**Kick-off: desktop screw fastening robot**

Electronics assemblers still drive small screws by hand because floor-standing cells cost too much for their batches. We will offer them a benchtop Cartesian screw fastening robot with two work slides, so that the operator reloads one at the front while the robot works on the other. We plan 400 a year, at a middle price.

**Work**
- M3 pan head screws, PH1 recess, up to 16 mm long, steel or stainless, tightened to 0.5 N m. A screw left 1 mm proud must be reported.
- Screw field on each slide: 135 mm across, 100 mm deep, 15 to 80 mm above the slide's top.
- Each slide carries 8 kg. The head carries 3 kg of customer equipment besides its own tool.
- Horizontal speed 800 mm/s, vertical 300 mm/s. Repeatability 0.05 mm.

**Fits**
- The screw presenter our customers stock: 125 wide, 202 deep, 147 high. It offers screws head up, 83 above its base and 12 behind its front.
- Fixtures screw down with M4 on a 40 mm grid.

**Limits**
- 900 wide, 800 deep, 800 high, with cables but without the pendant. 75 kg at most, for two people to lift.
- 230 V, 300 W. Shop air at 0.4 to 0.6 MPa is available.
- Clean indoor benches. Guarding belongs to the customer's cell.
- The emergency stop must take power from the axes within 0.2 s, even if the controller has failed, and the head must not sink.
- The electrics must be reachable with gantry and slides in place.

**Our shop**
We build machines in small series. There is no money for moulds or casting tools, and any other tool must repay itself at this volume. Our tumbler takes only small parts, so large ones must have their edges broken during machining.

## Design

**Nine kilograms, three times**

I start with what moves. A loaded work slide is 8 kg plus about 1 kg of its own. For the head I allow 4 kg for carriage and Z body, 2 kg for Z slide and tool, and the customer's 3 kg. That is 9 kg on each horizontal axis, so X, Y1 and Y2 can share one drive. With 65 N, 9 kg accelerates at 7.2 m/s² and reaches 800 mm/s in 0.11 s.

The slides' middles stand 336 apart, with the presenter between them. Each fixture plate is 154 x 120, so the outer edges lie 245 from the middle, and 500 of X travel covers both plates. The slides travel 300. At the front end a plate's rear edge is more than 60 ahead of the tool, where a hand can load it.

The head could hang on one column with a free arm, which leaves a side open. I compare both with the same beam, 102 high and 109 deep with 4 mm walls. Its top and bottom walls alone give 2 x 109 x 4 x 49² = 2.1 million mm⁴. Between two columns, 88 N in the middle of 700 mm bends it by 0.004 mm. On a free arm, 88 N at 600 mm bends it by 0.043 mm, nearly the whole tolerance, and the sag changes with X. I take two columns. They are 30 thick, and the X drive's 65 N sways them by about 0.01 mm if their ends hold.

**Fast across, safe downwards**

A ball screw with 10 mm lead would have to turn at 4,800 rpm for 800 mm/s. A belt on a 20-tooth, 3 mm pulley moves 60 mm a turn and needs 800 rpm. 65 N takes 0.62 N m and the 100 N peak takes 0.95 N m, from a 1.9 N m stepper. I set the 15 mm belt to 52 N a strand, about half the peak. At rest both strands pull 14 from the motor's flange: 104 N x 14 mm = 1.46 N m, on a shaft that bears 1.5. That is why the pulley has no hub. The belt's ends sit in a toothed anchor under the saddle, seven teeth each, and an idler on a jack-screw tensioner sets the pull.

Two 12 mm rails, 64 apart, carry four blocks. With 120 N on a plate's corner (8 kg plus the tool's push), the worst block takes 30 + 72 + 69 = 171 N of its 3.72 kN. Polyurethane buffers stand 3 past each end and take 3 J in 6 mm. At full speed 9 kg bring 2.9 J even if the motor no longer pushes, and its rotor adds to that. So the buffers aren't shown to be enough: the sum must be done with the rotor, and larger ones fitted if it passes 3 J.

Z is different, because it must not fall. On the same belt, 50 N of slide, tool and payload would put 0.48 N m on a brake. A 12 x 10 ball screw cuts that to 0.08 N m, and a spring-applied 0.5 N m brake holds it six times over. The drive's 220 N peak needs 0.35 N m from a 1.2 N m motor. In line above the screw, the motor would raise the head and hang well ahead of the X rails. I fold it back over the beam with a 1:1 belt, where it stands almost above those rails.

The tool plate covers the middle of the cross plate on the Z slide, so the customer's 3 kg would have nowhere to go without threads of its own. Each free side of the cross plate gets two M4 threads, 20 apart, for screws that enter 8 at most. At Z's lowest the plate's lower edge passes 95 above the presenter's hopper, so what is mounted there may hang at most 85 below that edge. The middle of the 3 kg may lie 100 ahead of the cross plate, which is 153 ahead of the ball screw, and 80 to the side. Even if the Z drive's whole 220 N peak pulled there, the blocks, 30 apart on two rails, would each take 220 x 153 / 60 = 561 N to the front and 220 x 80 / 60 = 293 N sideways, together under half of their 1.86 kN. With one side's two screws alone, the upper one would take 220 x 100 / 20 = 1,100 N, and an M4 clamps with about 3 kN.

**Holding and following a small screw**

A magnetic bit would lose stainless screws, so the nozzle picks by vacuum. Its 5.7 mm mouth at 0.7 bar below the room pulls with up to 1.8 N, far more than an M3 screw weighs. The ejector runs on shop air.

At 1,000 rpm an M3 screw sinks 8 mm/s. Z could follow that in step, but every error would lift the bit or overload the recess. I let the tool float, so that Z need follow only roughly. One 12 mm rail on the tool plate carries two blocks, the upper for the bought screwdriver and the lower for the nozzle. Each floats 12 and ends on an 8 mm pin in a slot. The driver's spring gives 4.3 N/mm, so the bit presses with 16 N at rest and 37 N at the working float of 5. Z comes down at about the screw's pace and stops where a seated screw leaves 5 of float; each millimetre of error on the way changes the push by only 4 N. A flag trips an optical fork at 5.5, which reports a screw 0.5 proud.

**Profiles, plates and sheets**

Covers, beds, saddles, columns, beam and side members have long constant sections with ledges and slots. Extrusion dies give these shapes directly, and only seats, ends, pockets and holes are milled. There are twelve profiles, all 6063-T6. The Y bed uses 426 m a year. The Z saddle uses only 24 m, and its die will repay last.

Short blocks and five pieces of the floating tool are milled from 6061. Decks and end plates are laser-cut 5052, the console is bent steel with welded cheeks, and the nozzle is turned from 303 stainless. Decks, tray, console and long profiles do not fit the tumbler, so where a hand meets them their cut edges are to be chamfered by 0.25 in machining. These chamfers aren't in the model yet and must be added.

**Wiring that can be reached**

Two supplies, the drives, controller and stop circuit lie on one tray, wired on the bench and slid in from the front. Four stepper drives, safety relay and contactors sit between the Y beds. With the presenter off, the middle deck draws out to the rear and they are in reach from above. The controller board and the tray's two supplies lie under the beds and come out with the tray, once the console is off and the leads are unplugged.

Z's leads climb inside the left column to M12 sockets in the beam. In the chain they are plugged at both ends, so a worn lead is changed without opening a cover. The screwdriver's cable and the vacuum tube share the chain.

At a stop, the controller brakes 9 kg from 800 mm/s in 0.07 s with 100 N. After 0.1 s the relay drops two contactors in series and the Z brake, whatever the controller does.

Assembly starts with side members, cross members and tray. Both Y units are built on the bench and set on dowels, then come console and rear panel. The X drive is built into the beam, which goes up between the columns. The Z unit hangs on the X saddle, the floating tool follows, and chain, harness and decks come last.

**Check against the brief**

- Slides and reload: met.
- Screw field: met. The 135 mm leave 3 between tool plate and hopper at the inner edge; nearer the presenter the tool may not go right down. The nozzle's tip travels from 4.5 to 104.5 above the plate. With 5 of float it works from 9.5 up, and a 16 mm screw still passes over work 80 high.
- Screws: met for torque, with a clutch to 0.59 N m. The 0.5 proud signal is to be tested.
- Presenter and M4 grid: met. Fixture screws may enter 6.5 at most, because the cover lies 1 below the plate.
- 8 kg on a slide: met. 3 kg on the head: met. Guides, screw and brake bear it, and the cross plate behind the tool plate has threads for it on its free sides. Its middle may lie up to 100 ahead of that plate and 80 to the side, and nothing of it may hang more than 85 below the plate.
- 800 and 300 mm/s: to be tested, since they depend on the steppers' torque at 800 and 1,800 rpm.
- 0.05 mm: to be tested. A microstep on the belts is 0.009 mm.
- Size: met, about 775 wide, 700 deep and 721 high with cables.
- Mass: met at 65 kg, to be confirmed on the scale.
- 300 W: to be tested. The three supplies are rated 335 W together, so only the real duty can show it.
- Shop air: the regulator covers 0.4 to 0.6 MPa. Whether the ejector still draws 0.7 bar at 0.4 MPa isn't shown, and has to be settled from its data sheet.
- Stop within 0.2 s: to be tested with the contactors' release time. The brake holds the head six times over, but any drop while it closes is to be tested too.
- Access to the electrics: met, in the two ways above.
- Price and the dies' payback: not costed. Both must be worked out before any die is ordered.

Some weak spots stay open. There are no encoders, so lost steps show only at the next homing, which the controller must therefore repeat between workpieces. When a carriage accelerates close to its motor, the 65 N add up to 60 N to the belt's pull on the shaft. That makes 164 N x 14 mm = 2.3 N m, more than its rating of 1.5. The shaft needs an outer bearing, or the axis a motor with a stronger one, and the life of the motor's bearings is then to be tested. The covers and the blocks' wipers are the guides' only seals. The Y saddles pass 1 above the deck, where a dropped screw can jam; their ends need deflectors, which the model lacks. The head passes 10 above the presenter, which must be refilled with the machine stopped. Both channels of the safety relay therefore run through an M12 socket in the rear panel to a switch on the customer's guard, so that opening it stops the machine. The plug is to come in the box with open screw terminals, but is still missing from the parts list: until the guard's switch is wired to it, the axes get no power. The Z blocks stand only 30 apart with the nozzle's tip 240 below them, so play in them shows about eightfold at the tip, front to back and sideways. They must be ordered with preload, which their entry doesn't ask for so far.

design.py (build123d, millimetres) builds the pieces and their assembly, and ends with product, the parts list, where each made piece names the folder of its shop programs. Its other words: bodies: what moves as one, the first standing still; joins: how the copies of a body hold; joints: a tree, each at 0 in the pose drawn; stops: copies that meet at the end of a range; loops: pins that close a linkage; couples: gears, screws, belts and cables; springs: their two ends; cables: drawn only; order: each copy with the way it comes from, and how far; show: about six seconds of the product at work; carries: the load of its use; yearly: how many are made in a year; spec: the ratings, loads, sizes and flows of such a product; drives: what moves each axis; tools: tool points with their payload; tolerances: datums, sizes and fits that matter, by piece. Part 1 of 4:

FILE: design.py
"""Desktop screw fastening robot: a fixed gantry with an X-Z head over two Y slides, vacuum pickup from a presenter."""

import math
from collections import defaultdict, namedtuple

from build123d import *


UP, DOWN, RIGHT, LEFT, BACK, FRONT = (0, 0, 1), (0, 0, -1), (1, 0, 0), (-1, 0, 0), (0, 1, 0), (0, -1, 0)
CUT = Mode.SUBTRACT
THIN, SHEET, PLATE, HEAVY = 1.52, 1.9, 3.04, 4.76  # stock sheet
CLEARANCE = {3: 3.4, 4: 4.5, 5: 5.5, 6: 6.6, 8: 9}
PITCH = {3: 0.5, 4: 0.7, 5: 0.8, 6: 1, 8: 1.25}
COUNTERBORE = {3: 6.5, 4: 8.2, 6: 11}
CLINCH = {3: (4.2, 6.3, 1.5), 4: (5.4, 7.9, 2)}  # shank, body, height
DOWEL_SEAT = {3: 2.98, 5: 4.98, 8: 7.98}  # reamed tight for m6 pins
PIN_D, PIN_LENGTH, PIN_PROUD, PIN_SLIP, PIN_SLOT = 5, 16, 6, 5.02, 7  # locating dowels: pressed into one piece, a slip fit in the other
EDGE_BREAK, DIE_RADIUS = 0.25, 0.4  # where a hand meets them, cut edges are chamfered and extruded ones rounded
WASHER_T, PLAIN_WASHER = {3: 0.4, 4: 0.5}, (4.3, 9, 0.8)

# A screwed joint: points on the face where the pieces meet, the way the heads look, the screw, and the grip under its head.
Fixing = namedtuple("Fixing", "points way kind size length grip")


def pm(half, middle=0):
    return middle - half, middle + half


def grid(xs, ys, zs):
    xs, ys, zs = (v if isinstance(v, (tuple, list)) else (v,) for v in (xs, ys, zs))
    return [(x, y, z) for x in xs for y in ys for z in zs]


def row(count, pitch, middle=0):
    return [middle + (k - (count - 1) / 2) * pitch for k in range(count)]


# ---- Base. Origin: on the bench, under the middle of the console's front.
BASE_HALF, BASE_DEPTH, BASE_Z, FRAME_TOP = 350, 600, 40, 162
DECK_Z = FRAME_TOP + PLATE
SIDE_Y = (56, 598)
SIDE_MID = sum(SIDE_Y) / 2
SIDE_BOX, SIDE_WALL, LEDGE = 24, 3, 6
SLOT_Z, SLOT_MOUTH, SLOT_ROOM, SLOT_DEPTH = (60, 145), 6.4, 13, 11
STRIP_LENGTH = 412
FOOT_X, FOOT_Y, FOOT_D, FOOT_H = 296, pm(218, SIDE_MID), 55, 21
CROSS_Y, CROSS_HALF, CROSS_W, CROSS_H, CROSS_TOP = row(3, 187, 300), 309, 31.75, 25.4, 138
TRAY_HALF, TRAY_Y, TRAY_Z, TRAY_LIP = 286, pm(262, SIDE_MID), BASE_Z + LEDGE, 12
TRAY_TOP = TRAY_Z + SHEET
REAR_Y = SIDE_Y[1] + SHEET
CONSOLE_TOP, CONSOLE_SEAM, CONSOLE_STEP, CONSOLE_SLOPE, CONSOLE_FLANGE = 138, 84, 15, 30, 73
CONSOLE_HALF = BASE_HALF - THIN
SLOPE_RUN = (FRAME_TOP - CONSOLE_TOP) / math.tan(math.radians(CONSOLE_SLOPE))
SLOPE = Plane(Pos(0, SLOPE_RUN / 2, (CONSOLE_TOP + FRAME_TOP) / 2) * Rot(CONSOLE_SLOPE, 0, 0))
FASCIA = Plane(Pos(0, CONSOLE_STEP, 62) * Rot(90, 0, 0))
BUTTON_X, STOP_X, BUTTON_TAB = (-135, 124, 177, 283), 230, 4.75
FASCIA_BUTTON_X, RESET_X, ROCKER_X, DSUB_X = 66, 130, 207, -217
BUTTON_HOLE, STOP_HOLE, ROCKER_CUT, DSUB_CUT, DSUB_POSTS = 19.2, 22.3, (30.2, 22.2), (18.4, 10), 25  # DE-9 to IEC 60807-3
DSUB = FASCIA.location * Pos(DSUB_X, 0, 0)
REAR = Plane(Pos(0, REAR_Y, 0) * Rot(-90, 0, 0))
INLET_AT, FAN_AT, INLET_CUT, FAN_HOLE = (270, 90), (60, 98), (27.5, 32), 57  # IEC 60320 C14
GLAND_AT, GLAND_HOLE = ((-250, 70), (-275, 105), (-30, 135), (-30, 105), (-30, 75)), 12.2
GUARD_AT = (0, 84)  # socket for the switch on the customer's guard
AIR_Z, STUD_D, TAG_T, TAG_LENGTH = 105, 4, 0.8, 16
MOTOR_SUPPLY_AT, LOGIC_SUPPLY_AT, FILTER_AT, AIR_INLET_AT = (210, 340), (205, 160), (65, 535), (20, 100)
# Drivers, relay and contactors lie between the Y beds, in reach from above once the middle deck is drawn out
RELAY_AT, CONTACTOR_AT = (65, 178), ((65, 355), (65, 443))
DRIVE_AT = {"X": (-28, 456), "Z": (-28, 368), "Y1": (-28, 268), "Y2": (-28, 180)}
BOARD_AT, BOARD_SIZE, BOARD_T, BOARD_HOLES = (-182, 140), (180, 110), 1.6, grid((-84, 0, 84), pm(49), 0)
STANDOFF_H = 10
BOARD_Z = TRAY_Z + STANDOFF_H
BOARD_PLUGS = {"X": (-66, 47), "Z": (-48, 47), "Y1": (-30, 47), "Y2": (-13, 47), "tool": (17, 47), "valve": (35, 47), "vacuum": (49, 47), "supply": (68, 47),
               "X home": (82, 32), "Y1 home": (82, 17), "Y2 home": (82, 2), "head": (82, -15), "presenter": (82, -31),
               "pendant": (-64, -47), "buttons": (24, -47), "fixtures": (50, -47), "relay": (68, -47)}

TRAY_FIX = Fixing(grid(pm(277), row(3, 240, SIDE_MID), TRAY_Z), DOWN, "Button", 4, 10, LEDGE)
CROSS_FIX = Fixing(grid(pm(294), [y + k for y in CROSS_Y for k in pm(8)], CROSS_TOP - CROSS_H), UP, "Cap", 5, 35, CROSS_H)
CROSS_PINS = grid(pm(CROSS_HALF - 6), CROSS_Y, CROSS_TOP - CROSS_H)
REAR_FIX = Fixing(grid(pm(BASE_HALF - 18), SIDE_Y[1], SLOT_Z), BACK, "Button", 4, 12, SHEET)
CONSOLE_FIX = Fixing(grid(pm(314), 66, BASE_Z), DOWN, "Button", 4, 8, THIN)
DECK_Y = row(3, 230, SIDE_MID)
DECK_SIDE_FIX = Fixing(grid(pm(318), DECK_Y, FRAME_TOP), UP, "Countersunk", 3, 8, PLATE)
DECK_FRONT_FIX = Fixing(grid((-270, -70, 70, 270), 66, FRAME_TOP), UP, "Countersunk", 3, 8, PLATE)
# Bought units, each about its own origin on the face that carries it
MOTOR_SUPPLY_FIX = Fixing(grid(pm(25), pm(75), 0), DOWN, "Button", 4, 6, SHEET)  # may enter the case by 4 mm at most
LOGIC_SUPPLY_FIX = Fixing(grid(pm(31), pm(37), 0), DOWN, "Button", 3, 4, SHEET)  # may enter the case by 2 mm at most
DRIVE_FIX = Fixing(grid(pm(56), 0, 0), UP, "Button", 3, 8, 3)
LUG_FIX = Fixing(grid(0, pm(37.5), 0), UP, "Button", 3, 8, 3)
BOARD_FIX = Fixing(BOARD_HOLES, UP, "Button", 3, 6, BOARD_T)
INLET_FIX = Fixing(grid(pm(20), 0, 0), UP, "Countersunk", 3, 8, 3)
FAN_FIX, FAN_FLANGE = Fixing(grid(pm(25), pm(25), 0), DOWN, "Button", 4, 12, SHEET), 4
AIR_FIX = Fixing(grid(pm(14), 0, 0), UP, "Button", 4, 25, 20)
REGULATOR_FIX = Fixing(grid(pm(27), 13, 0), UP, "Button", 4, 8, 3)
AIR_UNITS = {"Air regulator": (150, REGULATOR_FIX), "Vacuum valve": (-100, AIR_FIX), "Vacuum ejector": (-195, AIR_FIX)}
LUGGED_UNITS = [("Stop relay", RELAY_AT, LUG_FIX), ("Mains filter", FILTER_AT, LUG_FIX), *[("Contactor", spot, LUG_FIX) for spot in CONTACTOR_AT],
                *[("Microstep driver", spot, DRIVE_FIX) for spot in DRIVE_AT.values()]]
SUPPLIES = [("Motor supply", MOTOR_SUPPLY_AT, MOTOR_SUPPLY_FIX), ("Logic supply", LOGIC_SUPPLY_AT, LOGIC_SUPPLY_FIX)]

# ---- Belt axes. Axis frame: x along the travel from its middle, y across, z up from the rails' seat. All
Rail = namedtuple("Rail", "width height waist pitch sink top gap block_w block_l steel_l holes deep")
RAIL_12 = Rail(12, 8, 10, 25, 4.5, 13, 3, 27, 45.4, 32.4, (20, 20), 3.5)
RAIL_9 = Rail(9, 6.5, 7.4, 20, 3.5, 10, 2, 20, 28.9, 18.9, (10, 15), 3)
RAIL_Y, BLOCK_X, RIB_Y, WEB_Z, SHOULDER = 32, 26, (20, 40), (-15, -10), 1.5
MOTOR_SIDE, MOTOR_HOLES, MOTOR_PILOT, MOTOR_SHAFT, MOTOR_FLANGE = 56.4, 47.14, 38.1, 21, 5  # NEMA 23
PILOT_BORE = 38.2
TEETH, BELT_PITCH, BELT_LAND, BELT_BACK, BELT_TOOTH = 20, 3, 0.38, 0.8, 1.15  # HTD 3M
PULLEY_R = TEETH * BELT_PITCH / (2 * math.pi)
BELT_W, BELT_Z, BELT_EDGE, PULLEY_HUB = 15, -8.5, 1.75, 7  # 52 N a strand, 14 from the motor's flange: 1.46 N m on a shaft that bears 75 N at 20
PULLEY_Z, PULLEY_W = BELT_Z - BELT_EDGE, BELT_W + 2 * BELT_EDGE
IDLER_Z, IDLER_SLEEVE, IDLER_WINDOW = pm(10, BELT_Z + BELT_W / 2), 9, (30, 25)
TENSIONER_X, TENSIONER_HALF, TENSIONER_FOOT, TENSIONER_TOP, TENSIONER_SLOT = (-29, -14, 7), (7, 19.6), 4.5, 19, (9, 4.9)
JACK_X, JACK_Y, JACK_Z, JACK_TOP = (-6, 2), (-TENSIONER_HALF[1], -13), -0.5, 3
JACK_PIN = (10, sum(JACK_Y) / 2, WEB_Z[0] + 0.5)
ANCHOR_HALF, ANCHOR_Y, ANCHOR_TEETH, ANCHOR_HEEL, ANCHOR_RELIEF = 21.5, 0.75, 14, 11.4, (-14, 4.5, -3)
BELT_ROOT, BELT_SQUEEZE = 1.9, 0.15
CLAMP_FACE = PULLEY_R + BELT_BACK - BELT_SQUEEZE
SWITCH_BEYOND, SWITCH_H, FLAG_X, SADDLE_NOTCH = 38, 18.5, (-41, 15), (45, 14)
BUFFER, BUFFER_STUD, BUFFER_Z, BUFFER_GAP, STOP_BLOCK = (15, 15), 6, 15, 3, (16, 20, 19)  # takes 3 J in 6 mm
STOP_FIX = Fixing(grid(0, pm(6), 0), UP, "Button", 4, 25, STOP_BLOCK[2])
BLOCK_FIX = Fixing(grid([x + k for x in pm(BLOCK_X) for k in pm(10)], [y + k for y in pm(RAIL_Y) for k in pm(10)], RAIL_12.top), UP, "Cap", 3, 8, 5)
ANCHOR_FIX = Fixing(grid(pm(11), 4.3, RAIL_12.top), UP, "Cap", 3, 12, 5)
BELT_FIX = Fixing(grid(row(3, 18), CLAMP_FACE, 9.2), BACK, "Button", 3, 10, PLATE)  # between heel and belt: a fifth of their pull, 650 N, squeezes the belt
FLAG_FIX = Fixing(grid(pm(5), ANCHOR_Y, 7), FRONT, "Button", 3, 6, THIN)
SWITCH_FIX = Fixing(grid(pm(9.5), 0, 0), UP, "Cap", 3, 8, 3)
MOTOR_FIX = Fixing(grid(pm(MOTOR_HOLES / 2), pm(MOTOR_HOLES / 2), 0), DOWN, "Cap", 4, 12, MOTOR_FLANGE)
TENSIONER_FIX = Fixing(grid(sum(TENSIONER_X[:2]) / 2, pm(12.5), WEB_Z[1]), UP, "Button", 4, 10, TENSIONER_FOOT + PLAIN_WASHER[2])
AXLE_FIX = Fixing([(0, 0, IDLER_Z[1])], DOWN, "Button", 5, 30, IDLER_Z[1] - IDLER_Z[0])
JACK_FIX = Fixing([(JACK_PIN[0] - PIN_D / 2, JACK_PIN[1], JACK_Z)], LEFT, "Cap", 3, 20, 20)
BeltAxis = namedtuple("BeltAxis", "travel rail idler motor saddle")
X_AXIS, Y_AXIS = BeltAxis(500, 615, -318, 318, 55), BeltAxis(300, 415, -222, 231, 60)

# ---- Y units
Y_X, TOOL_Y, Y_POSE = 168, 330, -150
Y_SEAT = CROSS_TOP - WEB_Z[0]
Y_FRAMES = [Plane((x, TOOL_Y, Y_SEAT), x_dir=BACK, z_dir=UP).location for x in pm(Y_X)]
BED_X, BED_WALL, BED_LEDGE = (-265, 267), (52, 55), 76
CONSOLE_NOTCHES = [(pm(BED_LEDGE + 1, s * Y_X), TOOL_Y + BED_X[0] - 1) for s in (-1, 1)] + [((s * CROSS_HALF, s * BASE_HALF), SIDE_Y[0] - 0.3) for s in (-1, 1)]
Y_COVER_HALF, Y_COVER_Z, Y_COVER_T = 63, (19, 35), 3
Y_SADDLE_Y, Y_SADDLE_TOP, FIXTURE_T = (66, 77), 36, 6.5
END_BLOCK_T, END_BLOCK_RELIEF = 12, (27, 2)
END_BLOCK_X = (BED_X[0] + END_BLOCK_T / 2, BED_X[1] - END_BLOCK_T / 2)
BED_FIX = Fixing(grid([y - TOOL_Y for y in CROSS_Y], pm(46), WEB_Z[0]), UP, "Cap", 5, 16, 5)
DECK_BED_FIX = Fixing(grid([y - TOOL_Y for y in DECK_Y], pm(70), FRAME_TOP - Y_SEAT), UP, "Countersunk", 3, 8, PLATE)  # beside the cover, which stays on
BED_PINS, BED_PIN_PROUD = grid([y - TOOL_Y for y in CROSS_Y[::2]], 16.5, WEB_Z[0]), 4.5
END_BLOCK_FIX = Fixing(grid(0, pm(34), 0), UP, "Cap", 4, 30, 22)
END_PLATE_FIX = Fixing(grid(-END_BLOCK_T / 2, pm(47), 17), LEFT, "Button", 4, 12, PLATE)
Y_COVER_FIX = Fixing(grid(0, pm(20), Y_COVER_Z[1] - Y_COVER_T), UP, "Countersunk", 3, 8, Y_COVER_T)
FIXTURE_FIX = Fixing(grid(pm(20), pm(sum(Y_SADDLE_Y) / 2), Y_SADDLE_TOP), UP, "Countersunk", 4, 16, FIXTURE_T)
FIXTURE_GRID = grid(row(3, 40), row(4, 40), Y_SADDLE_TOP + FIXTURE_T)  # M4 on the usual 40 mm grid, for screws that enter 6.5 at most
FIXTURE_PINS = grid(pm(45), sum(Y_SADDLE_Y) / 2, Y_SADDLE_TOP)

# ---- Gantry. A column's origin: on the bench, under the middle of its inner face.
COLUMN_W, COLUMN_HALF, COLUMN_Y, COLUMN_TOP, COLUMN_WALL, COLUMN_ROOM = 30, 55, 545, 537, 6, 20
COLUMN_GROOVE_Y, COLUMN_GROOVE_R = pm(29), 0.8
BEAM_Z, BEAM_HALF, X_SEAT, X_POSE, BEAM_WALL, BEAM_LIP = 483, 51, 503, -159, 4, 12
X_FRAME = Plane((0, X_SEAT, BEAM_Z), x_dir=RIGHT, z_dir=FRONT).location
BEAM_REAR = X_SEAT - BASE_DEPTH
BEAM_PORTS = [(y, z) for y in pm(45) for z in (-6, -34, -87)]
X_COVER_LENGTH, X_COVER_HALF, X_COVER_FLAT, X_COVER_Z, X_COVER_T = 758, 42, 23, (24, 28, 34.5), 5
X_SADDLE_Y, X_SADDLE_TOP = (46, 55), 37
BEAM_WINDOW = (X_AXIS.motor - 66, BASE_HALF + 10), pm(30)  # at each end: for the motor and its plug, and for the leads from the column
COLUMN_PINS = grid(0, pm(36), 118)
BEAM_PINS = grid(0, X_SEAT - BEAM_PORTS[0][1] - COLUMN_Y, pm(30, BEAM_Z))
COLUMN_FIX = Fixing(grid(0, pm(36), SLOT_Z), RIGHT, "Cap", 6, 16, COLUMN_WALL)
BEAM_FIX = Fixing([(0, X_SEAT - z - COLUMN_Y, BEAM_Z + y) for y, z in BEAM_PORTS], RIGHT, "Button", 5, 40, COLUMN_W)
CAP_FIX = Fixing(grid(COLUMN_W / 2, pm(22), COLUMN_TOP), UP, "Button", 3, 8, PLATE)
X_COVER_FIX = Fixing(grid(pm(371), pm(17), X_SEAT - COLUMN_Y + COLUMN_HALF), UP, "Button", 4, 30, 21.5)
HATCH_FIX = Fixing(grid((250, 340), pm(35.5), BEAM_REAR), DOWN, "Button", 3, 6, SHEET)
CABLE_Y, SIDE_CABLE_Z, CABLE_HOLE, SIDE_HOLE = 553, 93, 22, 25

# ---- Cable chain
LINK_PITCH, LINK_H, LINK_HALF, LINK_TURN, LINK_COUNT = 27, 25, 25, 30, 31
CHAIN_START, CHAIN_Y, CHAIN_FLOOR = -315, 560, 13.5
FIRST_BENT, FIRST_MOVING = 16, 14
LANES = {"motor": (544.5, 5), "signals": (560.5, 6), "tube": (570, 4), "driver": (575.5, 6)}  # y and diameter
SOCKET_HOLE, SOCKET_NUT, SOCKET_BEHIND, PLUG_AXIS, PLUG_OUTLET = 12.2, 3, 11, CHAIN_FLOOR, 20  # M12 to IEC 61076-2
BEAM_SOCKETS = {lane: Plane((-222, BASE_DEPTH, z), x_dir=LEFT, z_dir=BACK).location for lane, z in zip(("motor", "signals"), pm(15, BEAM_Z))}  # beside the left window

# ---- Z unit, in its axis frame
Z_SEAT, Z_MIDDLE, Z_TRAVEL, Z_POSE = 460, 490, 100, 10
Z_FRAME = Plane((X_POSE, Z_SEAT, Z_MIDDLE), x_dir=UP, z_dir=FRONT).location
Z_BODY_X, Z_HALF, Z_BACK, Z_FRONT, Z_WALL, Z_LIP = (-160, 148), 55, -6, 38, 4, 49
Z_COVER_HALF, Z_COVER_FLAT, Z_COVER_Z, Z_COVER_T = 40, 18, (35, 40, 48), 2
Z_RAIL_Y, Z_RAIL_LENGTH, Z_BLOCK_X, Z_BUFFER, Z_BUFFER_Y = 29, 175, 15, (10, 12), 15
Z_SHOULDER_Y, Z_SHOULDER, Z_LEAD_GROOVE, Z_LEAD_HOLE = (20, Z_RAIL_Y - RAIL_9.width / 2), 1.2, (46, 2.8), 10
Z_LEAD_AT = (98, 38.3, 0)
Z_SADDLE_X, Z_EAR_Y, Z_PAD_Y, Z_PAD_Z, CROSS_PLATE_T = 30, (41.5, 48), 59, (40, 64), 8
NUT_LENGTH, NUT_SEAT = 30, 24.1
SCREW_Z, SCREW_LEAD, NUT_D, NUT_HOLES, Z_CENTRES, Z_BELT_W = 19, 10, 24, 16 / math.sqrt(2), 54, 9
DRIVE_PLATE_X, DRIVE_PLATE_HALF, DRIVE_PLATE_Z, Z_MOTOR_X, Z_PULLEY_X = (105, 119), (30, 44.5), (-63.5, 34), 114, 121.7
RETAINER_X = DRIVE_PLATE_X[1] + 0.2  # the bearings stand proud, so that the retainer clamps them
Z_FLOOR, NUT_BOSS, BELT_WAY = 45, 16.5, ((Z_MOTOR_X - 4, Z_BODY_X[1] + 10), pm(DRIVE_PLATE_HALF[0] + 0.5))
FOOT_BLOCK_X, BEARING_D, BEARING_W = (-107, -95), 19, 6
BRAKE_D, BRAKE_LENGTH, BRAKE_PCD, BRAKE_BORE, BRAKE_HUB, BRAKE_DISC, BRAKE_ARMATURE, BRAKE_KEY = 46, 25, 40, 6, (10.5, 8), 4, 2.5, 2
BRAKE_X, BRAKE_PLATE_D = FOOT_BLOCK_X[0] - SHEET, 49
BRAKE = Plane((BRAKE_X, 0, SCREW_Z), x_dir=FRONT, z_dir=LEFT).location * Rot(0, 0, -120)
BRAKE_HOLES = [tuple(place.position) for place in PolarLocations(BRAKE_PCD / 2, 3, 90)]
BRAKE_WAY = (Z_BODY_X[0] - 10, FOOT_BLOCK_X[0] + 2), pm(17), (-4.5, 0)
Z_PULLEY_TOP = Z_PULLEY_X + PULLEY_HUB + Z_BELT_W + 3.5
BEARING_FLOAT = 0.3
FIXED_BEARING_X, FOOT_BEARING_X = RETAINER_X - 2 * BEARING_W, FOOT_BLOCK_X[0] + BEARING_FLOAT
BOX_X, BOX_HALF, BOX_REAR, BOX_WALL = 57, 52, -68.5, 4
LUG_X, LUG_HALF, LUG_Z = Z_BODY_X[1] - 10, 23, (32, 39.5)
HEAD_SOCKETS = {lane: Plane((x, y, BOX_REAR), x_dir=RIGHT, z_dir=DOWN).location * Rot(0, 0, lean) for lane, x, y, lean in (("motor", 129, 30, 40), ("signals", 100, 36, 35))}
Z_SWITCH = Plane((DRIVE_PLATE_X[0], Z_EAR_Y[0] - THIN / 2, 20.5), x_dir=UP, z_dir=LEFT).location
Z_FLAG = Pos(-1.5, Z_EAR_Y[0] - ANCHOR_Y, 27.5) * Rot(0, 180, 0)
HEAD_CABLE_AT, GROMMET_HOLE, VACUUM_FILTER_AT = (39, -38), 16, (44, 14)
HEAD_TOP = Z_BODY_X[1] + HEAVY
UPPER_BUFFERS, LOWER_BUFFERS = (grid(x, pm(Z_BUFFER_Y), SCREW_Z) for x in (DRIVE_PLATE_X[0], FOOT_BLOCK_X[1]))
Z_BODY_FIX = Fixing(grid(pm(sum(X_SADDLE_Y) / 2, BEAM_Z - Z_MIDDLE), pm(39.5), Z_BACK), UP, "Countersunk", 4, 16, -Z_BACK)
Z_BLOCK_FIX = Fixing(grid([x + k for x in pm(Z_BLOCK_X) for k in pm(5)], [y + k for y in pm(Z_RAIL_Y) for k in pm(7.5)], RAIL_9.top), UP, "Cap", 3, 8, 5.5)
NUT_FIX = Fixing(grid(Z_SADDLE_X, pm(NUT_HOLES), pm(NUT_HOLES, SCREW_Z)), RIGHT, "Cap", 4, 16, 10)
Z_MOTOR_FIX = MOTOR_FIX._replace(length=10)
FOOT_BLOCK_FIX = Fixing(grid(sum(FOOT_BLOCK_X) / 2, pm(27), 0), DOWN, "Cap", 4, 16, -Z_BACK)
DRIVE_PLATE_FIX = FOOT_BLOCK_FIX._replace(points=grid(113.5, pm(36), 0))
HOUSING_PINS = grid(sum(FOOT_BLOCK_X) / 2, pm(35), Z_BACK) + grid(108.5, pm(41), Z_BACK)  # reamed through body and housing once the screw runs free from end to end
BRAKE_FIX = Fixing([(x, y, -SHEET) for x, y, _ in BRAKE_HOLES], UP, "Cap", 3, 35, BRAKE_LENGTH + SHEET)
RETAINER_FIX = Fixing(grid(RETAINER_X, pm(21), SCREW_Z), RIGHT, "Button", 3, 8, SHEET)
Z_PORTS, Z_COVER_PORTS, BOX_PORTS = [(y, 2) for y in pm(51)], [(y, 42.5) for y in pm(Z_COVER_FLAT)], [(y, z) for y in pm(47.5) for z in (-12, -64)]
TOP_FIX = Fixing([(Z_BODY_X[1], y, z) for y, z in Z_PORTS + BOX_PORTS] + grid(Z_BODY_X[1], pm(10), sum(LUG_Z) / 2), RIGHT, "Countersunk", 3, 12, HEAVY)
Z_COVER_FIX = Fixing([((LUG_X + Z_BODY_X[1]) / 2, y, LUG_Z[1]) for y, _ in Z_COVER_PORTS], UP, "Button", 3, 16, Z_COVER_Z[2] - LUG_Z[1])
BOTTOM_FIX = Fixing([(Z_BODY_X[0], y, z) for y, z in Z_PORTS + Z_COVER_PORTS], LEFT, "Countersunk", 3, 12, HEAVY)
LID_FIX = Fixing([(BOX_X, y, z) for y, z in BOX_PORTS], LEFT, "Button", 3, 8, SHEET)
BRACKET_FIX = Fixing(grid(128, (-32, -8), BOX_REAR), DOWN, "Button", 3, 6, SHEET)
VACUUM_FILTER_FIX = Fixing(grid(14, pm(6), 0), UP, "Button", 3, 6, 2)
CROSS_PLATE_FIX = Fixing(grid(pm(19), pm(51), Z_PAD_Z[1]), UP, "Cap", 4, 12, 3.5)
PAYLOAD_HOLES = grid(pm(10), pm(51), Z_PAD_Z[1] + CROSS_PLATE_T)  # M4 beside the tool plate for the customer's 3 kg, for screws that enter 8 at most
CHAIN_END_FIX = Fixing(grid(-21, pm(14), -CHAIN_FLOOR), UP, "Button", 3, 8, 3)

# ---- Floating tool. Origin: the nozzle's tip.
TIP_Z = 260
TOOL = Pos(X_POSE, TOOL_Y, TIP_Z)
TOOL_PLATE_HALF, TOOL_PLATE_Y, TOOL_PLATE_Z = 35, (50, 58), (90, 260)  # 26 above the hopper at the pickup: both floats run out before it touches
FLOAT_FRAME = Plane((0, TOOL_PLATE_Y[0], 0), x_dir=UP, z_dir=FRONT).location
FLOAT_RAIL_Z, FLOAT_RAIL_LENGTH, NOZZLE_BLOCK_Z, DRIVER_BLOCK_Z = 166.5, 127, 129, 188
DRIVER_FLOAT, NOZZLE_FLOAT, WORK_FLOAT, TRIP_FLOAT = 12, 12, 5, 5.5  # a screw that stands 0.5 proud trips the float sensor
SLIDE_HALF, SLIDE_Y, SLIDE_Z, SPRING_Y = 28, (27, 37), (93, 205), 32
HOLDER_HALF, HOLDER_Z, HOLDER_TOP = 14, (41, 51.5), NOZZLE_BLOCK_Z + 16
SLIDE_ROOF, SLIDE_STEP = HOLDER_TOP + NOZZLE_FLOAT + 1, (19, 170)
CLAMP_Z, CLAMP_R, NECK_D, CLAMP_EAR, CLAMP_SLIT = (81, 93), 22, 32, 34, 3.5
BRACKET_TOP, SEAT_Z, DRIVER_TOP, BOOT_TOP = 270, 250, 249, 298
STOP_PINS, STOP_PIN_D = [(0, TOOL_PLATE_Y[1], 98), (-20, TOOL_PLATE_Y[1], 190)], 8  # in slots of the nozzle holder and the driver slide
SENSOR = Plane((SLIDE_HALF + THIN / 2, TOOL_PLATE_Y[0], 190), x_dir=UP, z_dir=FRONT).location  # the flag passes through its fork
FLOAT_FLAG_Z, FLOAT_FLAG_SLOT = (134, SENSOR.position.Z - TRIP_FLOAT), (148, 20)  # sets the trip by 3 either way
FLOAT_FLAG_FIX = Fixing(grid(SLIDE_HALF, SPRING_Y, pm(5, FLOAT_FLAG_SLOT[0])), RIGHT, "Button", 3, 6, THIN)
NOZZLE_D, NOZZLE_LENGTH, NOZZLE_FLAT, PORT_Z, PORT_DEPTH, SEAL_ROOM = 16, 49, 6.8, 21, 11, (6.6, 1.9)
NOZZLE_SPRING_ROOM = 22
NOZZLE_SET_Z = 45
NOZZLE_OUTSIDE = [(3.6, 0), (3.8, 0.3), (3.8, 11), (7.98, 15), (7.98, NOZZLE_LENGTH - 0.5), (7.48, NOZZLE_LENGTH)]
NOZZLE_BORE, NOZZLE_MOUTH, NOZZLE_LEAD_IN = 5.1, (5.7, 2.2), 0.4  # takes an M3 pan head to ISO 7045
SEAT_OUTSIDE, SEAT_CUP = [(2.9, -7), (3.3, -6.6), (3.3, 0), (5, 0), (5, 6)], (6.2, 2)
CHUCK_Z, BIT_Z = (64, CLAMP_Z[0] - 1.05), (1.2, 76.2)  # the bit stands 1.7 deep in the recess of a picked screw, and holds it straight
Coil = namedtuple("Coil", "outer wire fitted free coils")
DRIVER_SPRING = Coil(10, 1.4, SEAT_Z - SLIDE_Z[1], 48, 14)  # 4.3 N/mm: with the weight, 16 N on the bit at rest and 37 N at the working float; the preload screw adds up to 25 N
NOZZLE_SPRING = Coil(5.5, 0.5, SLIDE_ROOF + NOZZLE_SPRING_ROOM - HOLDER_TOP, 50, 24)
ELBOW = Pos(0, -NOZZLE_FLAT, PORT_Z) * Rot(90, 0, 0) * Rot(0, 0, 100)
TOOL_PLATE_FIX = Fixing(grid(pm(27), TOOL_PLATE_Y[1], (222, 250)), FRONT, "Cap", 4, 16, 8)
SPRING_BRACKET_FIX = Fixing(grid(pm(14), sum(TOOL_PLATE_Y) / 2, TOOL_PLATE_Z[1]), UP, "Cap", 4, 20, BRACKET_TOP - TOOL_PLATE_Z[1])
P_CLIP_D, P_CLIP_W, P_CLIP_T, P_CLIP_BEND, P_CLIP_GAP, P_CLIP_HOLE, P_CLIP_SCREW, P_CLIP_END = 3, 10, 1.2, 1, 0.2, 4.4, 9.5, 14.5
P_CLIP_AXIS, P_CLIP_LEGS = P_CLIP_T + P_CLIP_D / 2, 2 * P_CLIP_T + P_CLIP_GAP
P_CLIP = Plane((TOOL_PLATE_HALF, 45, (TOOL_PLATE_Z[1] + BRACKET_TOP) / 2), x_dir=FRONT, z_dir=RIGHT).location  # holds the float sensor's lead on the spring bracket
P_CLIP_FIX = Fixing([tuple((P_CLIP * Pos(P_CLIP_SCREW, 0, 0)).position)], RIGHT, "Button", 4, 10, P_CLIP_LEGS + PLAIN_WASHER[2])
SLIDE_FIX = Fixing(grid(pm(10), SLIDE_Y[1], pm(10, DRIVER_BLOCK_Z)), FRONT, "Cap", 3, 8, 5)
HOLDER_FIX = SLIDE_FIX._replace(points=grid(pm(10), SLIDE_Y[1], pm(10, NOZZLE_BLOCK_Z)))
CLAMP_FIX = Fixing(grid(pm(21.5), SPRING_Y, CLAMP_Z[1]), DOWN, "Cap", 4, 20, 12)
PINCH_FIX = Fixing([(27, CLAMP_SLIT / 2, sum(CLAMP_Z) / 2)], FRONT, "Cap", 4, 20, 10 + CLAMP_SLIT / 2)

# ---- Presenter, tool supply, pendant
PRESENTER_HALF, PRESENTER_Y, PRESENTER_STEP, PRESENTER_H, GATE_X = 62.5, (-12, 42, 190), 80, 147, 27
PRESENTER = Pos(0, TOOL_Y, DECK_Z + PLATE)
PICKUP = PRESENTER * Pos(0, 0, PRESENTER_STEP + 3)
PRESENTER_FIX = Fixing(grid(pm(48), (10, 170), 0), DOWN, "Countersunk", 3, 8, PLATE)
PRESENTER_PLATE_FIX = Fixing(grid(pm(70), (40, 150), -PLATE), UP, "Button", 4, 10, PLATE)
TOOL_SUPPLY = Pos(-312, BASE_DEPTH + PLATE, 179)
TOOL_SUPPLY_SIZE, SUPPLY_PLATE_Z = (76, 46, 209), (56, 186)
TOOL_SUPPLY_FIX = Fixing(grid((1, 30), 0, (97, 178)) + [(1, 0, 84), (30, 0, 62)], FRONT, "Button", 3, 10, PLATE)
SUPPLY_PLATE_FIX = Fixing(grid(-55, -PLATE, (70, 172)), BACK, "Button", 4, 10, PLATE)
PENDANT = Pos(-462, 112, 0)
PENDANT_SIZE = (100, 220, 28)
FERRITES = [Plane((-215, -92, 24), z_dir=(0, -1, -0.6)), Plane((-444, 62, 13), z_dir=BACK)]


# ---- Features that the pieces share

def block(xs, ys, zs, mode=Mode.ADD):
    with Locations((sum(xs) / 2, sum(ys) / 2, sum(zs) / 2)):
        Box(abs(xs[1] - xs[0]), abs(ys[1] - ys[0]), abs(zs[1] - zs[0]), mode=mode)


def rect(xs, ys, mode=Mode.ADD, radius=0):
    with Locations((sum(xs) / 2, sum(ys) / 2)):
        if radius:
            RectangleRounded(abs(xs[1] - xs[0]), abs(ys[1] - ys[0]), radius, mode=mode)
        else:
            Rectangle(abs(xs[1] - xs[0]), abs(ys[1] - ys[0]), mode=mode)


def rods(points, way, d, length, mode=Mode.ADD):
    with Locations(*[Plane(p, z_dir=way) for p in points]):
        Cylinder(d / 2, length, align=(Align.CENTER, Align.CENTER, Align.MIN), mode=mode)


def holes(points, way, d, depth):
    rods(points, way, d, depth, CUT)


def disc(d, z0, z1, mode=Mode.ADD):
    rods([(0, 0, z0)], UP, d, z1 - z0, mode)


def along(points, way, distance):
    return [tuple(Vector(p) + Vector(way) * distance) for p in points]


def at(place, *point):
    return tuple((place * Pos(*point)).position)


def aim(place, way):
    return tuple(round(v, 6) for v in Vector(at(place, *way)) - place.position)


def moved(fixing, place):
    return fixing._replace(points=[at(place, *p) for p in fixing.points], way=aim(place, fixing.way))


def right_half(fixing):
    return fixing._replace(points=[p for p in fixing.points if p[0] > 0])


def tapped(fixing, through=0):
    """The joint's tapped holes: through a wall of that thickness, or blind and three pitches past the screw's tip."""
    depth = through or math.ceil(fixing.length - fixing.grip + 3 * PITCH[fixing.size])
    holes(fixing.points, -Vector(fixing.way), fixing.size, depth)


def cleared(fixing, sunk=0):
    """The joint's clearance holes, with their countersinks or counterbores."""
    bore, heads = CLEARANCE[fixing.size], along(fixing.points, fixing.way, fixing.grip)
    holes(fixing.points, fixing.way, bore, fixing.grip)
    if sunk:
        holes(heads, fixing.way, COUNTERBORE[fixing.size], sunk)
    if fixing.kind == "Countersunk":
        with Locations(*[Plane(p, z_dir=fixing.way) for p in heads]):
            Cone(bore / 2, 1.12 * fixing.size, 1.12 * fixing.size - bore / 2, align=(Align.CENTER, Align.CENTER, Align.MAX), mode=CUT)


def pin_seats(points, way, proud=PIN_PROUD):
    """Tight holes for dowels that stand out that way."""
    holes(points, -Vector(way), DOWEL_SEAT[PIN_D], PIN_LENGTH - proud + 1.5)


def hole_and_slot(points, way, depth=PIN_PROUD + 1):
    """What goes over two dowels: a hole for the first, and for the second a slot that points at the first."""
    holes(points[:1], way, PIN_SLIP, depth)
    with BuildSketch(Plane(points[1], x_dir=Vector(points[1]) - Vector(points[0]), z_dir=way)) as slot:
        SlotOverall(PIN_SLOT, PIN_SLIP)
    extrude(slot.sketch, depth, mode=CUT)


def clinch_holes(fixing, sheet):
    """Seats for the joint's clinch nuts, in sheet that is too thin to tap."""
    holes(fixing.points, -Vector(fixing.way), CLINCH[fixing.size][0], sheet)


def corners(sketch, points):
    return [v for v in sketch.vertices() if any(math.dist((v.X, v.Y), p[:2]) < 0.01 for p in points)]


def hexagon(across, z):
    with BuildSketch(Plane.XY.offset(z)) as shape:
        RegularPolygon(across / 2, 6, major_radius=False)
    return shape.sketch


def half_section(*points):
    """Radius and height of a turned piece's outline."""
    with BuildSketch(Plane.XZ) as shape:
        Polygon(*points, align=None)
    return shape.sketch


def on_tray(spot):
    return Pos(*spot, TRAY_TOP)


def on_rear(x, z):
    return Pos(x, 0, z) * REAR.location


def rail_fixing(rail, length, ys):
    count = int((length - 10) // rail.pitch) + 1
    return Fixing(grid(row(count, rail.pitch), ys, 0), UP, "Cap", 3, 8, rail.height - rail.sink)


FAN = on_rear(*FAN_AT) * Pos(0, 0, -SHEET) * Rot(180, 0, 0)
GUARD_SOCKET = on_rear(*GUARD_AT) * Pos(0, 0, BEAM_WALL - SHEET)  # stands further out than in the beam, whose wall is thicker
BOARD = Pos(*BOARD_AT, BOARD_Z)
# Earth studs: the place on the inner face, and the wall's thickness
EARTH = {"inlet": (on_tray((265, 520)), SHEET), "bonding": (on_tray((228, 490)), SHEET), "frame": (Pos(305, 440, TRAY_Z), LEDGE),
         "left bonding": (on_tray((-228, 440)) * Rot(0, 0, 180), SHEET), "left frame": (Pos(-305, 390, TRAY_Z), LEDGE),
         "supply plate": (TOOL_SUPPLY * Pos(-53, 0, 120) * Rot(-90, 0, 0), PLATE), "beam": (Pos(-305, 570, BEAM_Z - BEAM_HALF + BEAM_WALL) * Rot(0, 0, 90), BEAM_WALL),
         "console": (Pos(250, 38, BASE_Z) * Rot(0, 0, -90), THIN), "rear": (on_rear(228, 95) * Pos(0, 0, -SHEET) * Rot(0, 180, 0), SHEET)}
COLUMNS = {1: Pos(BASE_HALF, COLUMN_Y, 0), -1: Pos(-BASE_HALF, COLUMN_Y, 0) * Rot(0, 0, 180)}
BEAM_ENDS = [Pos(), Rot(0, 0, 180)]
END_BLOCKS = [Pos(END_BLOCK_X[0], 0, 0), Pos(END_BLOCK_X[1], 0, 0) * Rot(0, 0, 180)]
Z_SLIDE = Z_FRAME * Pos(Z_POSE, 0, 0)
Z_SCREW = Plane((0, 0, SCREW_Z), x_dir=DOWN, z_dir=RIGHT).location
Z_MOTOR = Z_SCREW * Pos(Z_CENTRES, 0, Z_MOTOR_X)


# ---- Base

def earth_hole(name, frame=Pos()):
    place, wall = frame.inverse() * EARTH[name][0], EARTH[name][1]
    holes([place.position], aim(place, DOWN), CLEARANCE[STUD_D] if wall > PLATE else STUD_D, wall)


def side_section():
    outer, inner = BASE_HALF, BASE_HALF - SIDE_BOX
    with BuildSketch() as section:
        rect((inner, outer), (BASE_Z, FRAME_TOP))
        rect((inner + SIDE_WALL, outer - SIDE_WALL), (BASE_Z + 4, FRAME_TOP - 4), CUT, 1)
        for z in SLOT_Z:
            rect((outer - SLOT_DEPTH - SIDE_WALL, outer), pm(SLOT_ROOM / 2 + SIDE_WALL, z))
            rect((inner, outer), pm(4, z))
            rect((outer - SLOT_DEPTH, outer - SIDE_WALL), pm(SLOT_ROOM / 2, z), CUT)
            rect((outer - SIDE_WALL, outer), pm(SLOT_MOUTH / 2, z), CUT)
        rect((inner, outer), pm(4, COLUMN_PINS[0][2]))  # web for the column's dowels
        rect((TRAY_HALF - 16, inner), (BASE_Z, TRAY_Z))  # ledges for tray, cross members and deck
        rect((CROSS_HALF - 22, inner), (CROSS_TOP - CROSS_H - LEDGE, CROSS_TOP - CROSS_H))
        rect((CROSS_HALF + 1, inner), (FRAME_TOP - 5, FRAME_TOP))
    return section.sketch


def side_member():
    with BuildPart() as side:
        extrude(Plane.XZ.offset(-SIDE_Y[1]) * side_section(), SIDE_Y[1] - SIDE_Y[0])
        cleared(right_half(TRAY_FIX))
        tapped(right_half(CROSS_FIX), LEDGE)
        tapped(right_half(DECK_SIDE_FIX), 5)
        tapped(right_half(REAR_FIX))
        tapped(right_half(CONSOLE_FIX), LEDGE)
        holes(grid(FOOT_X, FOOT_Y, BASE_Z), UP, CLEARANCE[8], LEDGE)
        holes(CROSS_PINS, DOWN, PIN_SLIP, LEDGE)
        pin_seats([at(COLUMNS[1], *p) for p in COLUMN_PINS], RIGHT)
    return side.part


def make_right_side_member():
    with BuildPart() as side:
        add(side_member())
        earth_hole("frame")
    return side.part


def make_left_side_member():
    with BuildPart() as side:
        add(side_member())
        mirror(about=Plane.YZ, mode=Mode.REPLACE)
        holes([(-BASE_HALF, CABLE_Y, SIDE_CABLE_Z)], RIGHT, SIDE_HOLE, SIDE_BOX)  # cable way
        earth_hole("left frame")
    return side.part


def make_cross_member():
    with BuildPart() as bar:
        block(pm(CROSS_HALF), pm(CROSS_W / 2, CROSS_Y[1]), (CROSS_TOP - CROSS_H, CROSS_TOP))
        cleared(CROSS_FIX)
        holes(CROSS_PINS, UP, DOWEL_SEAT[PIN_D], CROSS_H)
        for frame in Y_FRAMES:
            tapped(moved(BED_FIX, frame))
            pin_seats([at(frame, CROSS_Y[1] - TOOL_Y, *BED_PINS[0][1:])], UP, BED_PIN_PROUD)
    return bar.part


TRAY_LINE = [(TRAY_Y[0] + SHEET / 2, TRAY_Z + TRAY_LIP), (TRAY_Y[0] + SHEET / 2, TRAY_Z + SHEET / 2), (TRAY_Y[1] - SHEET / 2, TRAY_Z + SHEET / 2), (TRAY_Y[1] - SHEET / 2, TRAY_Z + TRAY_LIP)]


def make_tray():
    with BuildPart() as tray:  # is wired on the bench, and slides in from the front
        with BuildSketch(Plane.YZ):
            with BuildLine():
                FilletPolyline(*TRAY_LINE, radius=1.5 * SHEET)
            trace(line_width=SHEET)
        extrude(amount=TRAY_HALF, both=True)
        with BuildSketch(Plane.XY.offset(TRAY_Z)):
            with Locations(AIR_INLET_AT), GridLocations(12, 1, 16, 1):
                SlotOverall(50, 4, rotation=90)  # air inlet
        extrude(amount=SHEET, mode=CUT)
        clinch_holes(TRAY_FIX, SHEET)
        clinch_holes(moved(BOARD_FIX, on_tray(BOARD_AT)), SHEET)
        for _, spot, fixing in LUGGED_UNITS:
            clinch_holes(moved(fixing, on_tray(spot)), SHEET)
        for _, spot, fixing in SUPPLIES:
            cleared(moved(fixing, on_tray(spot)))
        for name in ("inlet", "bonding", "left bonding"):
            earth_hole(name)
    return tray.part


def make_rear_panel():
    with BuildPart() as panel:
        with BuildSketch(Plane.XZ.offset(-REAR_Y)):
            rect(pm(BASE_HALF - 0.5), (BASE_Z, FRAME_TOP), radius=2)
            for x, _, _ in PRESENTER_PLATE_FIX.points[::2]:
                rect(pm(5, x), pm(5, FRAME_TOP), CUT, 1)  # lets the middle deck's nuts out
            with Locations(INLET_AT):
                RectangleRounded(*INLET_CUT, 1, mode=CUT)
            with Locations(*GLAND_AT):
                Circle(GLAND_HOLE / 2, mode=CUT)
            with Locations(GUARD_AT):
                Circle(SOCKET_HOLE / 2, mode=CUT)
            for offset in row(7, 7.5):  # fan grille
                with Locations((FAN_AT[0] + offset, FAN_AT[1])):
                    SlotOverall(round(math.sqrt(FAN_HOLE ** 2 - 4 * offset ** 2)), 4.6, rotation=90, mode=CUT)
        extrude(amount=SHEET)
        cleared(REAR_FIX)
        cleared(moved(FAN_FIX, FAN))
        clinch_holes(moved(INLET_FIX, on_rear(*INLET_AT)), SHEET)
        for x, fixing in AIR_UNITS.values():
            clinch_holes(moved(fixing, on_rear(x, AIR_Z)), SHEET)
        earth_hole("rear")
    return panel.part


def console_line():
    """Corners of the console sheet's middle line, from the top flange to the bottom one."""
    t, lean = THIN / 2, math.radians(CONSOLE_SLOPE)
    return [(CONSOLE_FLANGE, FRAME_TOP - t), (SLOPE_RUN + t * math.tan(lean / 2), FRAME_TOP - t), (t, CONSOLE_TOP - t * math.tan(math.pi / 4 - lean / 2)),
            (t, CONSOLE_SEAM + t), (CONSOLE_STEP + t, CONSOLE_SEAM + t), (CONSOLE_STEP + t, BASE_Z - t), (CONSOLE_FLANGE, BASE_Z - t)]


def make_console():
    with BuildPart() as console:
        with BuildSketch(Plane.YZ):
            with BuildLine():
                FilletPolyline(*console_line(), radius=1.5 * THIN)
            trace(line_width=THIN)
        extrude(amount=CONSOLE_HALF, both=True)
        for xs, y in CONSOLE_NOTCHES:
            block(xs, (y, CONSOLE_FLANGE), pm(2 * THIN, FRAME_TOP), CUT)
        with BuildSketch(SLOPE):
            with Locations(*[(x, 0) for x in BUTTON_X]):
                Circle(BUTTON_HOLE / 2)
            with Locations((STOP_X, 0)):
                Circle(STOP_HOLE / 2)
        with BuildSketch(FASCIA):
            with Locations((FASCIA_BUTTON_X, 0), (RESET_X, 0)):
                Circle(BUTTON_HOLE / 2)
            with Locations((ROCKER_X, 0)):
                Rectangle(*ROCKER_CUT)
            with Locations((DSUB_X, 0)):
                RectangleRounded(*DSUB_CUT, 2)
                with GridLocations(DSUB_POSTS, 1, 2, 1):
                    Circle(CLEARANCE[3] / 2)
        extrude(amount=-THIN, mode=CUT)
        cleared(CONSOLE_FIX)
        clinch_holes(DECK_FRONT_FIX, THIN)
        earth_hole("console")
    return console.part


def make_console_cheek():
    with BuildPart() as cheek:
        with BuildSketch(Plane.YZ) as outline:
            bends = [(SLOPE_RUN, FRAME_TOP), (0, CONSOLE_TOP), (0, CONSOLE_SEAM), (CONSOLE_STEP, CONSOLE_SEAM), (CONSOLE_STEP, BASE_Z - THIN)]
            Polygon((SIDE_Y[0] - 0.3, FRAME_TOP), *bends, (SIDE_Y[0] - 0.3, BASE_Z - THIN), align=None)
            fillet(corners(outline, bends[3:4]), THIN)
            fillet(corners(outline, bends), 2 * THIN)
        extrude(amount=THIN)
    return cheek.part


def deck_holes():
    for fixing in (DECK_SIDE_FIX, DECK_FRONT_FIX, *(moved(DECK_BED_FIX, frame) for frame in Y_FRAMES)):
        cleared(fixing)


def make_middle_deck():
    with BuildPart() as deck:
        with BuildSketch(Plane.XY.offset(FRAME_TOP)):
            rect(pm(Y_X - BED_WALL[0]), (SIDE_Y[0], BASE_DEPTH), radius=1)
        extrude(amount=PLATE)
        deck_holes()
        clinch_holes(moved(PRESENTER_PLATE_FIX, PRESENTER), PLATE)
    return deck.part


def make_right_deck():
    with BuildPart() as deck:
        with BuildSketch(Plane.XY.offset(FRAME_TOP)):
            rect((Y_X + BED_WALL[0], BASE_HALF - 1), (SIDE_Y[0], BASE_DEPTH), radius=1)
        extrude(amount=PLATE)
        deck_holes()
    return deck.part


def make_left_deck():
    with BuildPart() as deck:
        add(make_right_deck())
        mirror(about=Plane.YZ, mode=Mode.REPLACE)
    return deck.part


def make_presenter_plate():
    with BuildPart() as plate:
        with BuildSketch(Plane.XY.offset(-PLATE)):
            rect(pm(PRESENTER_HALF + 15), (0, PRESENTER_Y[2] - 8), radius=4)
            with Locations(*[p[:2] for p in PRESENTER_PLATE_FIX.points]):
                SlotOverall(12, CLEARANCE[4], rotation=90, mode=CUT)  # brings the pickup point under the bit
        extrude(amount=PLATE)
        cleared(PRESENTER_FIX)
    return plate.part


def make_supply_plate():
    with BuildPart() as plate:
        with BuildSketch(Plane.XZ):
            rect((-66, TOOL_SUPPLY_SIZE[0] / 2), SUPPLY_PLATE_Z, radius=2)
        extrude(amount=PLATE)
        cleared(TOOL_SUPPLY_FIX)
        cleared(SUPPLY_PLATE_FIX)
        earth_hole("supply plate", TOOL_SUPPLY)
    return plate.part


# ---- Pieces of the three belt axes

def bed_ribs(half, stock):
    """The web and the two ribs that carry the rails; stock lies on their seats as extruded."""
    rect(pm(half), WEB_Z)
    for s in (-1, 1):
        rect((s * RIB_Y[0], s * RIB_Y[1]), (WEB_Z[1], stock))
    rect((RIB_Y[0], RAIL_Y - RAIL_12.width / 2 + stock), (0, SHOULDER))


def switch_place(axis):
    return Pos(-axis.travel / 2 - SWITCH_BEYOND, 0, WEB_Z[1])


def stop_places(axis):
    """The two stop blocks, each with its x toward the saddle."""
    reach = axis.travel / 2 + axis.saddle + BUFFER_GAP + BUFFER[1] + STOP_BLOCK[0] / 2
    return [Pos(x, -sum(RIB_Y) / 2, 0) * Rot(0, 0, turn) for x, turn in zip(pm(reach), (0, 180))]


def drive_holes(axis):
    tapped(rail_fixing(RAIL_12, axis.rail, pm(RAIL_Y)))
    tapped(moved(MOTOR_FIX, Pos(axis.motor, 0, WEB_Z[0])))
    tapped(moved(TENSIONER_FIX, Pos(axis.idler, 0, 0)), 5)
    holes([(axis.idler + JACK_PIN[0], JACK_PIN[1], WEB_Z[0])], UP, DOWEL_SEAT[PIN_D], 5)
    with BuildSketch(Plane((axis.idler, 0, WEB_Z[0]))) as window:
        SlotOverall(*IDLER_WINDOW)
    extrude(window.sketch, 5, mode=CUT)
    tapped(moved(SWITCH_FIX, switch_place(axis)), 5)
    holes([(axis.motor, 0, WEB_Z[0])], UP, PILOT_BORE, 5)
    holes([switch_place(axis).position], DOWN, 6.6, 5)
    for place in stop_places(axis):
        tapped(moved(STOP_FIX, place))


def make_stop_block():
    with BuildPart() as stop:
        block(pm(STOP_BLOCK[0] / 2), pm(STOP_BLOCK[1] / 2), (0, STOP_BLOCK[2]))
        cleared(STOP_FIX)
        holes([(STOP_BLOCK[0] / 2, 0, BUFFER_Z)], LEFT, 4, BUFFER_STUD + 2)
    return stop.part


def make_tensioner():
    """Slides between the ribs; the idler hangs under its arm, and a jack screw in its lug pushes off a pin in the web."""
    with BuildPart() as tensioner:
        with BuildSketch(Plane.XY.offset(WEB_Z[1])) as foot:
            rect(TENSIONER_X[:2], pm(TENSIONER_HALF[1]))
            rect((TENSIONER_X[0], JACK_X[1]), JACK_Y)
            fillet(corners(foot, [(TENSIONER_X[1], JACK_Y[1])]), 4.2)
            with Locations(*[p[:2] for p in TENSIONER_FIX.points]):
                SlotOverall(*TENSIONER_SLOT, mode=CUT)
        extrude(amount=TENSIONER_FOOT)
        block(TENSIONER_X[:2], pm(TENSIONER_HALF[0]), (WEB_Z[1], TENSIONER_TOP))
        block(TENSIONER_X[::2], pm(TENSIONER_HALF[0]), (IDLER_Z[1], TENSIONER_TOP))
        block(JACK_X, JACK_Y, (WEB_Z[1], JACK_TOP))
        tapped(AXLE_FIX, TENSIONER_TOP - IDLER_Z[1])
        holes([(JACK_X[0], JACK_PIN[1], JACK_Z)], RIGHT, JACK_FIX.size, JACK_X[1] - JACK_X[0])
    return tensioner.part

def make_belt_anchor():
    """Takes both ends of the open belt, seven teeth each; the tension seats them against opposite flanks."""
    land = PULLEY_R - BELT_LAND
    with BuildPart() as anchor:
        block(pm(ANCHOR_HALF), (ANCHOR_Y, land), (BELT_Z, RAIL_12.top))
        block(pm(ANCHOR_HALF), (land, CLAMP_FACE), (ANCHOR_HEEL, RAIL_12.top))  # the clamp plate rocks on this heel
        with BuildSketch(Plane.XZ.offset(-land)):
            with Locations((0, BELT_Z)), GridLocations(BELT_PITCH, 1, ANCHOR_TEETH, 1):
                SlotCenterToCenter(2 * BELT_W, BELT_ROOT, rotation=90)
        extrude(amount=BELT_TOOTH + 0.1, mode=CUT)
        block(*zip((-ANCHOR_HALF, ANCHOR_Y, BELT_Z), ANCHOR_RELIEF), CUT)  # clears the home switch while a buffer gives
        fillet(anchor.edges().filter_by(Axis.Y).sort_by_distance((ANCHOR_RELIEF[0], ANCHOR_Y, ANCHOR_RELIEF[2]))[0], 3.5)
        tapped(ANCHOR_FIX)
        tapped(BELT_FIX, 10)
        tapped(FLAG_FIX)
    return anchor.part


def make_belt_clamp_plate():
    with BuildPart() as plate:
        with BuildSketch(Plane.XZ.offset(-CLAMP_FACE)):
            rect(pm(ANCHOR_HALF + 1.5), (BELT_Z, RAIL_12.top - 0.2), radius=0.5)
        extrude(amount=-PLATE)
        cleared(BELT_FIX)
    return plate.part


def make_home_flag():
    with BuildPart() as flag:
        with BuildSketch(Plane.XZ.offset(-ANCHOR_Y)):
            rect(FLAG_X, pm(5, 7), radius=1)
        extrude(amount=THIN)
        cleared(FLAG_FIX)
    return flag.part


def saddle_section(arm_y, top, stock=0):
    """A U that reaches round the cover."""
    with BuildSketch() as section:
        rect(pm(arm_y[1]), (RAIL_12.top - stock, top + stock))
        rect(pm(arm_y[0]), (RAIL_12.top + BLOCK_FIX.grip, top + 5), CUT, 0.8)
    return section.sketch


def saddle_body(axis, arm_y, top):
    extrude(Plane.YZ * saddle_section(arm_y, top), axis.saddle, both=True)
    with BuildSketch(Plane.XY.offset(RAIL_12.top)) as notches:  # clear pulley and idler while a buffer gives
        for s in (-1, 1):
            rect((s * SADDLE_NOTCH[0], s * (axis.saddle + 10)), pm(SADDLE_NOTCH[1]), radius=6)
    extrude(notches.sketch, BLOCK_FIX.grip, mode=CUT)
    cleared(BLOCK_FIX)
    cleared(ANCHOR_FIX)


# ---- Y units

def y_bed_section(stock=0):
    ledge = FRAME_TOP - Y_SEAT
    with BuildSketch() as section:
        bed_ribs(BED_WALL[1], stock)
        for s in (-1, 1):
            rect((s * BED_WALL[0], s * BED_WALL[1]), (WEB_Z[0], ledge))
            rect((s * BED_WALL[0], s * BED_LEDGE), (ledge - 4, ledge))
    return section.sketch


def make_y_bed():
    with BuildPart() as bed:
        extrude(Plane.YZ.offset(BED_X[0]) * y_bed_section(), BED_X[1] - BED_X[0])
        drive_holes(Y_AXIS)
        cleared(BED_FIX)
        hole_and_slot(BED_PINS, UP, 5)
        tapped(DECK_BED_FIX, 4)
        for end in END_BLOCKS:
            tapped(moved(END_BLOCK_FIX, end))
    return bed.part


def make_y_saddle():
    with BuildPart() as saddle:
        saddle_body(Y_AXIS, Y_SADDLE_Y, Y_SADDLE_TOP)
        tapped(FIXTURE_FIX)
        pin_seats(FIXTURE_PINS, UP)
    return saddle.part


def make_fixture_plate():
    with BuildPart() as plate:
        with BuildSketch(Plane.XY.offset(Y_SADDLE_TOP)):
            rect(pm(Y_AXIS.saddle), pm(Y_SADDLE_Y[1]), radius=1)
        extrude(amount=FIXTURE_T)
        cleared(FIXTURE_FIX)
        holes(FIXTURE_GRID, DOWN, 4, FIXTURE_T)
        holes(FIXTURE_PINS, UP, PIN_D + 0.1, FIXTURE_T)
    return plate.part


def make_y_end_block():
    with BuildPart() as end:
        block(pm(END_BLOCK_T / 2), pm(BED_WALL[0] - 0.5), (0, Y_COVER_Z[1] - Y_COVER_T))
        block(pm(END_BLOCK_T / 2), pm(END_BLOCK_RELIEF[0]), (0, END_BLOCK_RELIEF[1]), CUT)
        cleared(END_BLOCK_FIX, 10)
        tapped(END_PLATE_FIX, END_BLOCK_T)
        tapped(Y_COVER_FIX)
    return end.part


def y_cover_section():
    with BuildSketch() as section:
        rect(pm(Y_COVER_HALF), Y_COVER_Z)
        fillet(section.vertices().group_by(Axis.Y)[-1], 3)
        rect(pm(Y_COVER_HALF - 2.5), (0, Y_COVER_Z[1] - Y_COVER_T), CUT, 1)
    return section.sketch


def make_y_cover():
    with BuildPart() as cover:
        extrude(Plane.YZ.offset(BED_X[0]) * y_cover_section(), BED_X[1] - BED_X[0])
        for end in END_BLOCKS:
            cleared(moved(Y_COVER_FIX, end))
    return cover.part


def make_y_end_plate():
    with BuildPart() as plate:
        with BuildSketch(Plane.YZ.offset(-END_BLOCK_T / 2)) as outline:
            rect(pm(Y_COVER_HALF), (DECK_Z - Y_SEAT + 0.3, Y_COVER_Z[1]))
            fillet(outline.vertices().group_by(Axis.Y)[-1], 3)
        extrude(amount=-PLATE)
        cleared(END_PLATE_FIX)
    return plate.part


# ---- Gantry

def column_section(side):
    """One profile for both columns: the left one stands on its other end."""
    with BuildSketch() as section:
        rect((0, COLUMN_W), pm(COLUMN_HALF), radius=1.5)
        rect((COLUMN_WALL, COLUMN_WALL + COLUMN_ROOM), pm(COLUMN_HALF - COLUMN_WALL), CUT, 1)
        for _, y, _ in beam_fixing(side).points[:3]:
            rect((0, COLUMN_W), pm(4, y))  # the beam's screws clamp through these webs
        for x, y, _ in CAP_FIX.points:
            rect((0, COLUMN_W), pm(2, y))
            with Locations((x, y)):
                Circle(4)
        with Locations(*[(0, y) for y in COLUMN_GROOVE_Y]):
            Circle(COLUMN_GROOVE_R, mode=CUT)
        fillet(corners(section, [(0, lip) for y in COLUMN_GROOVE_Y for lip in pm(COLUMN_GROOVE_R, y)]), DIE_RADIUS)
    return section.sketch


def beam_fixing(side):
    return BEAM_FIX._replace(points=[(x, side * y, z) for x, y, z in BEAM_FIX.points])


def beam_pins(side):
    return [(x, side * y, z) for x, y, z in BEAM_PINS]


def column_body(side):
    extrude(Plane.XY.offset(BASE_Z) * column_section(side), COLUMN_TOP - BASE_Z)
    cleared(COLUMN_FIX, COLUMN_W)
    cleared(beam_fixing(side))
    hole_and_slot(COLUMN_PINS, RIGHT)
    hole_and_slot(beam_pins(side), RIGHT)
    tapped(CAP_FIX)
    tapped(moved(X_COVER_FIX, COLUMNS[side].inverse() * X_FRAME), COLUMN_WALL)


def make_right_column():
    with BuildPart() as column:
        column_body(1)
    return column.part


def make_left_column():
    with BuildPart() as column:
        column_body(-1)
        holes(grid(0, COLUMN_Y - CABLE_Y, (SIDE_CABLE_Z, BEAM_Z)), RIGHT, CABLE_HOLE, COLUMN_WALL)  # cable way
        tapped(moved(SUPPLY_PLATE_FIX, COLUMNS[-1].inverse() * TOOL_SUPPLY))
    return column.part


def make_column_cap():
    with BuildPart() as cap:
        with BuildSketch(Plane.XY.offset(COLUMN_TOP)):
            rect((0, COLUMN_W), pm(COLUMN_HALF), radius=1.5)
        extrude(amount=PLATE)
        cleared(CAP_FIX)
    return cap.part
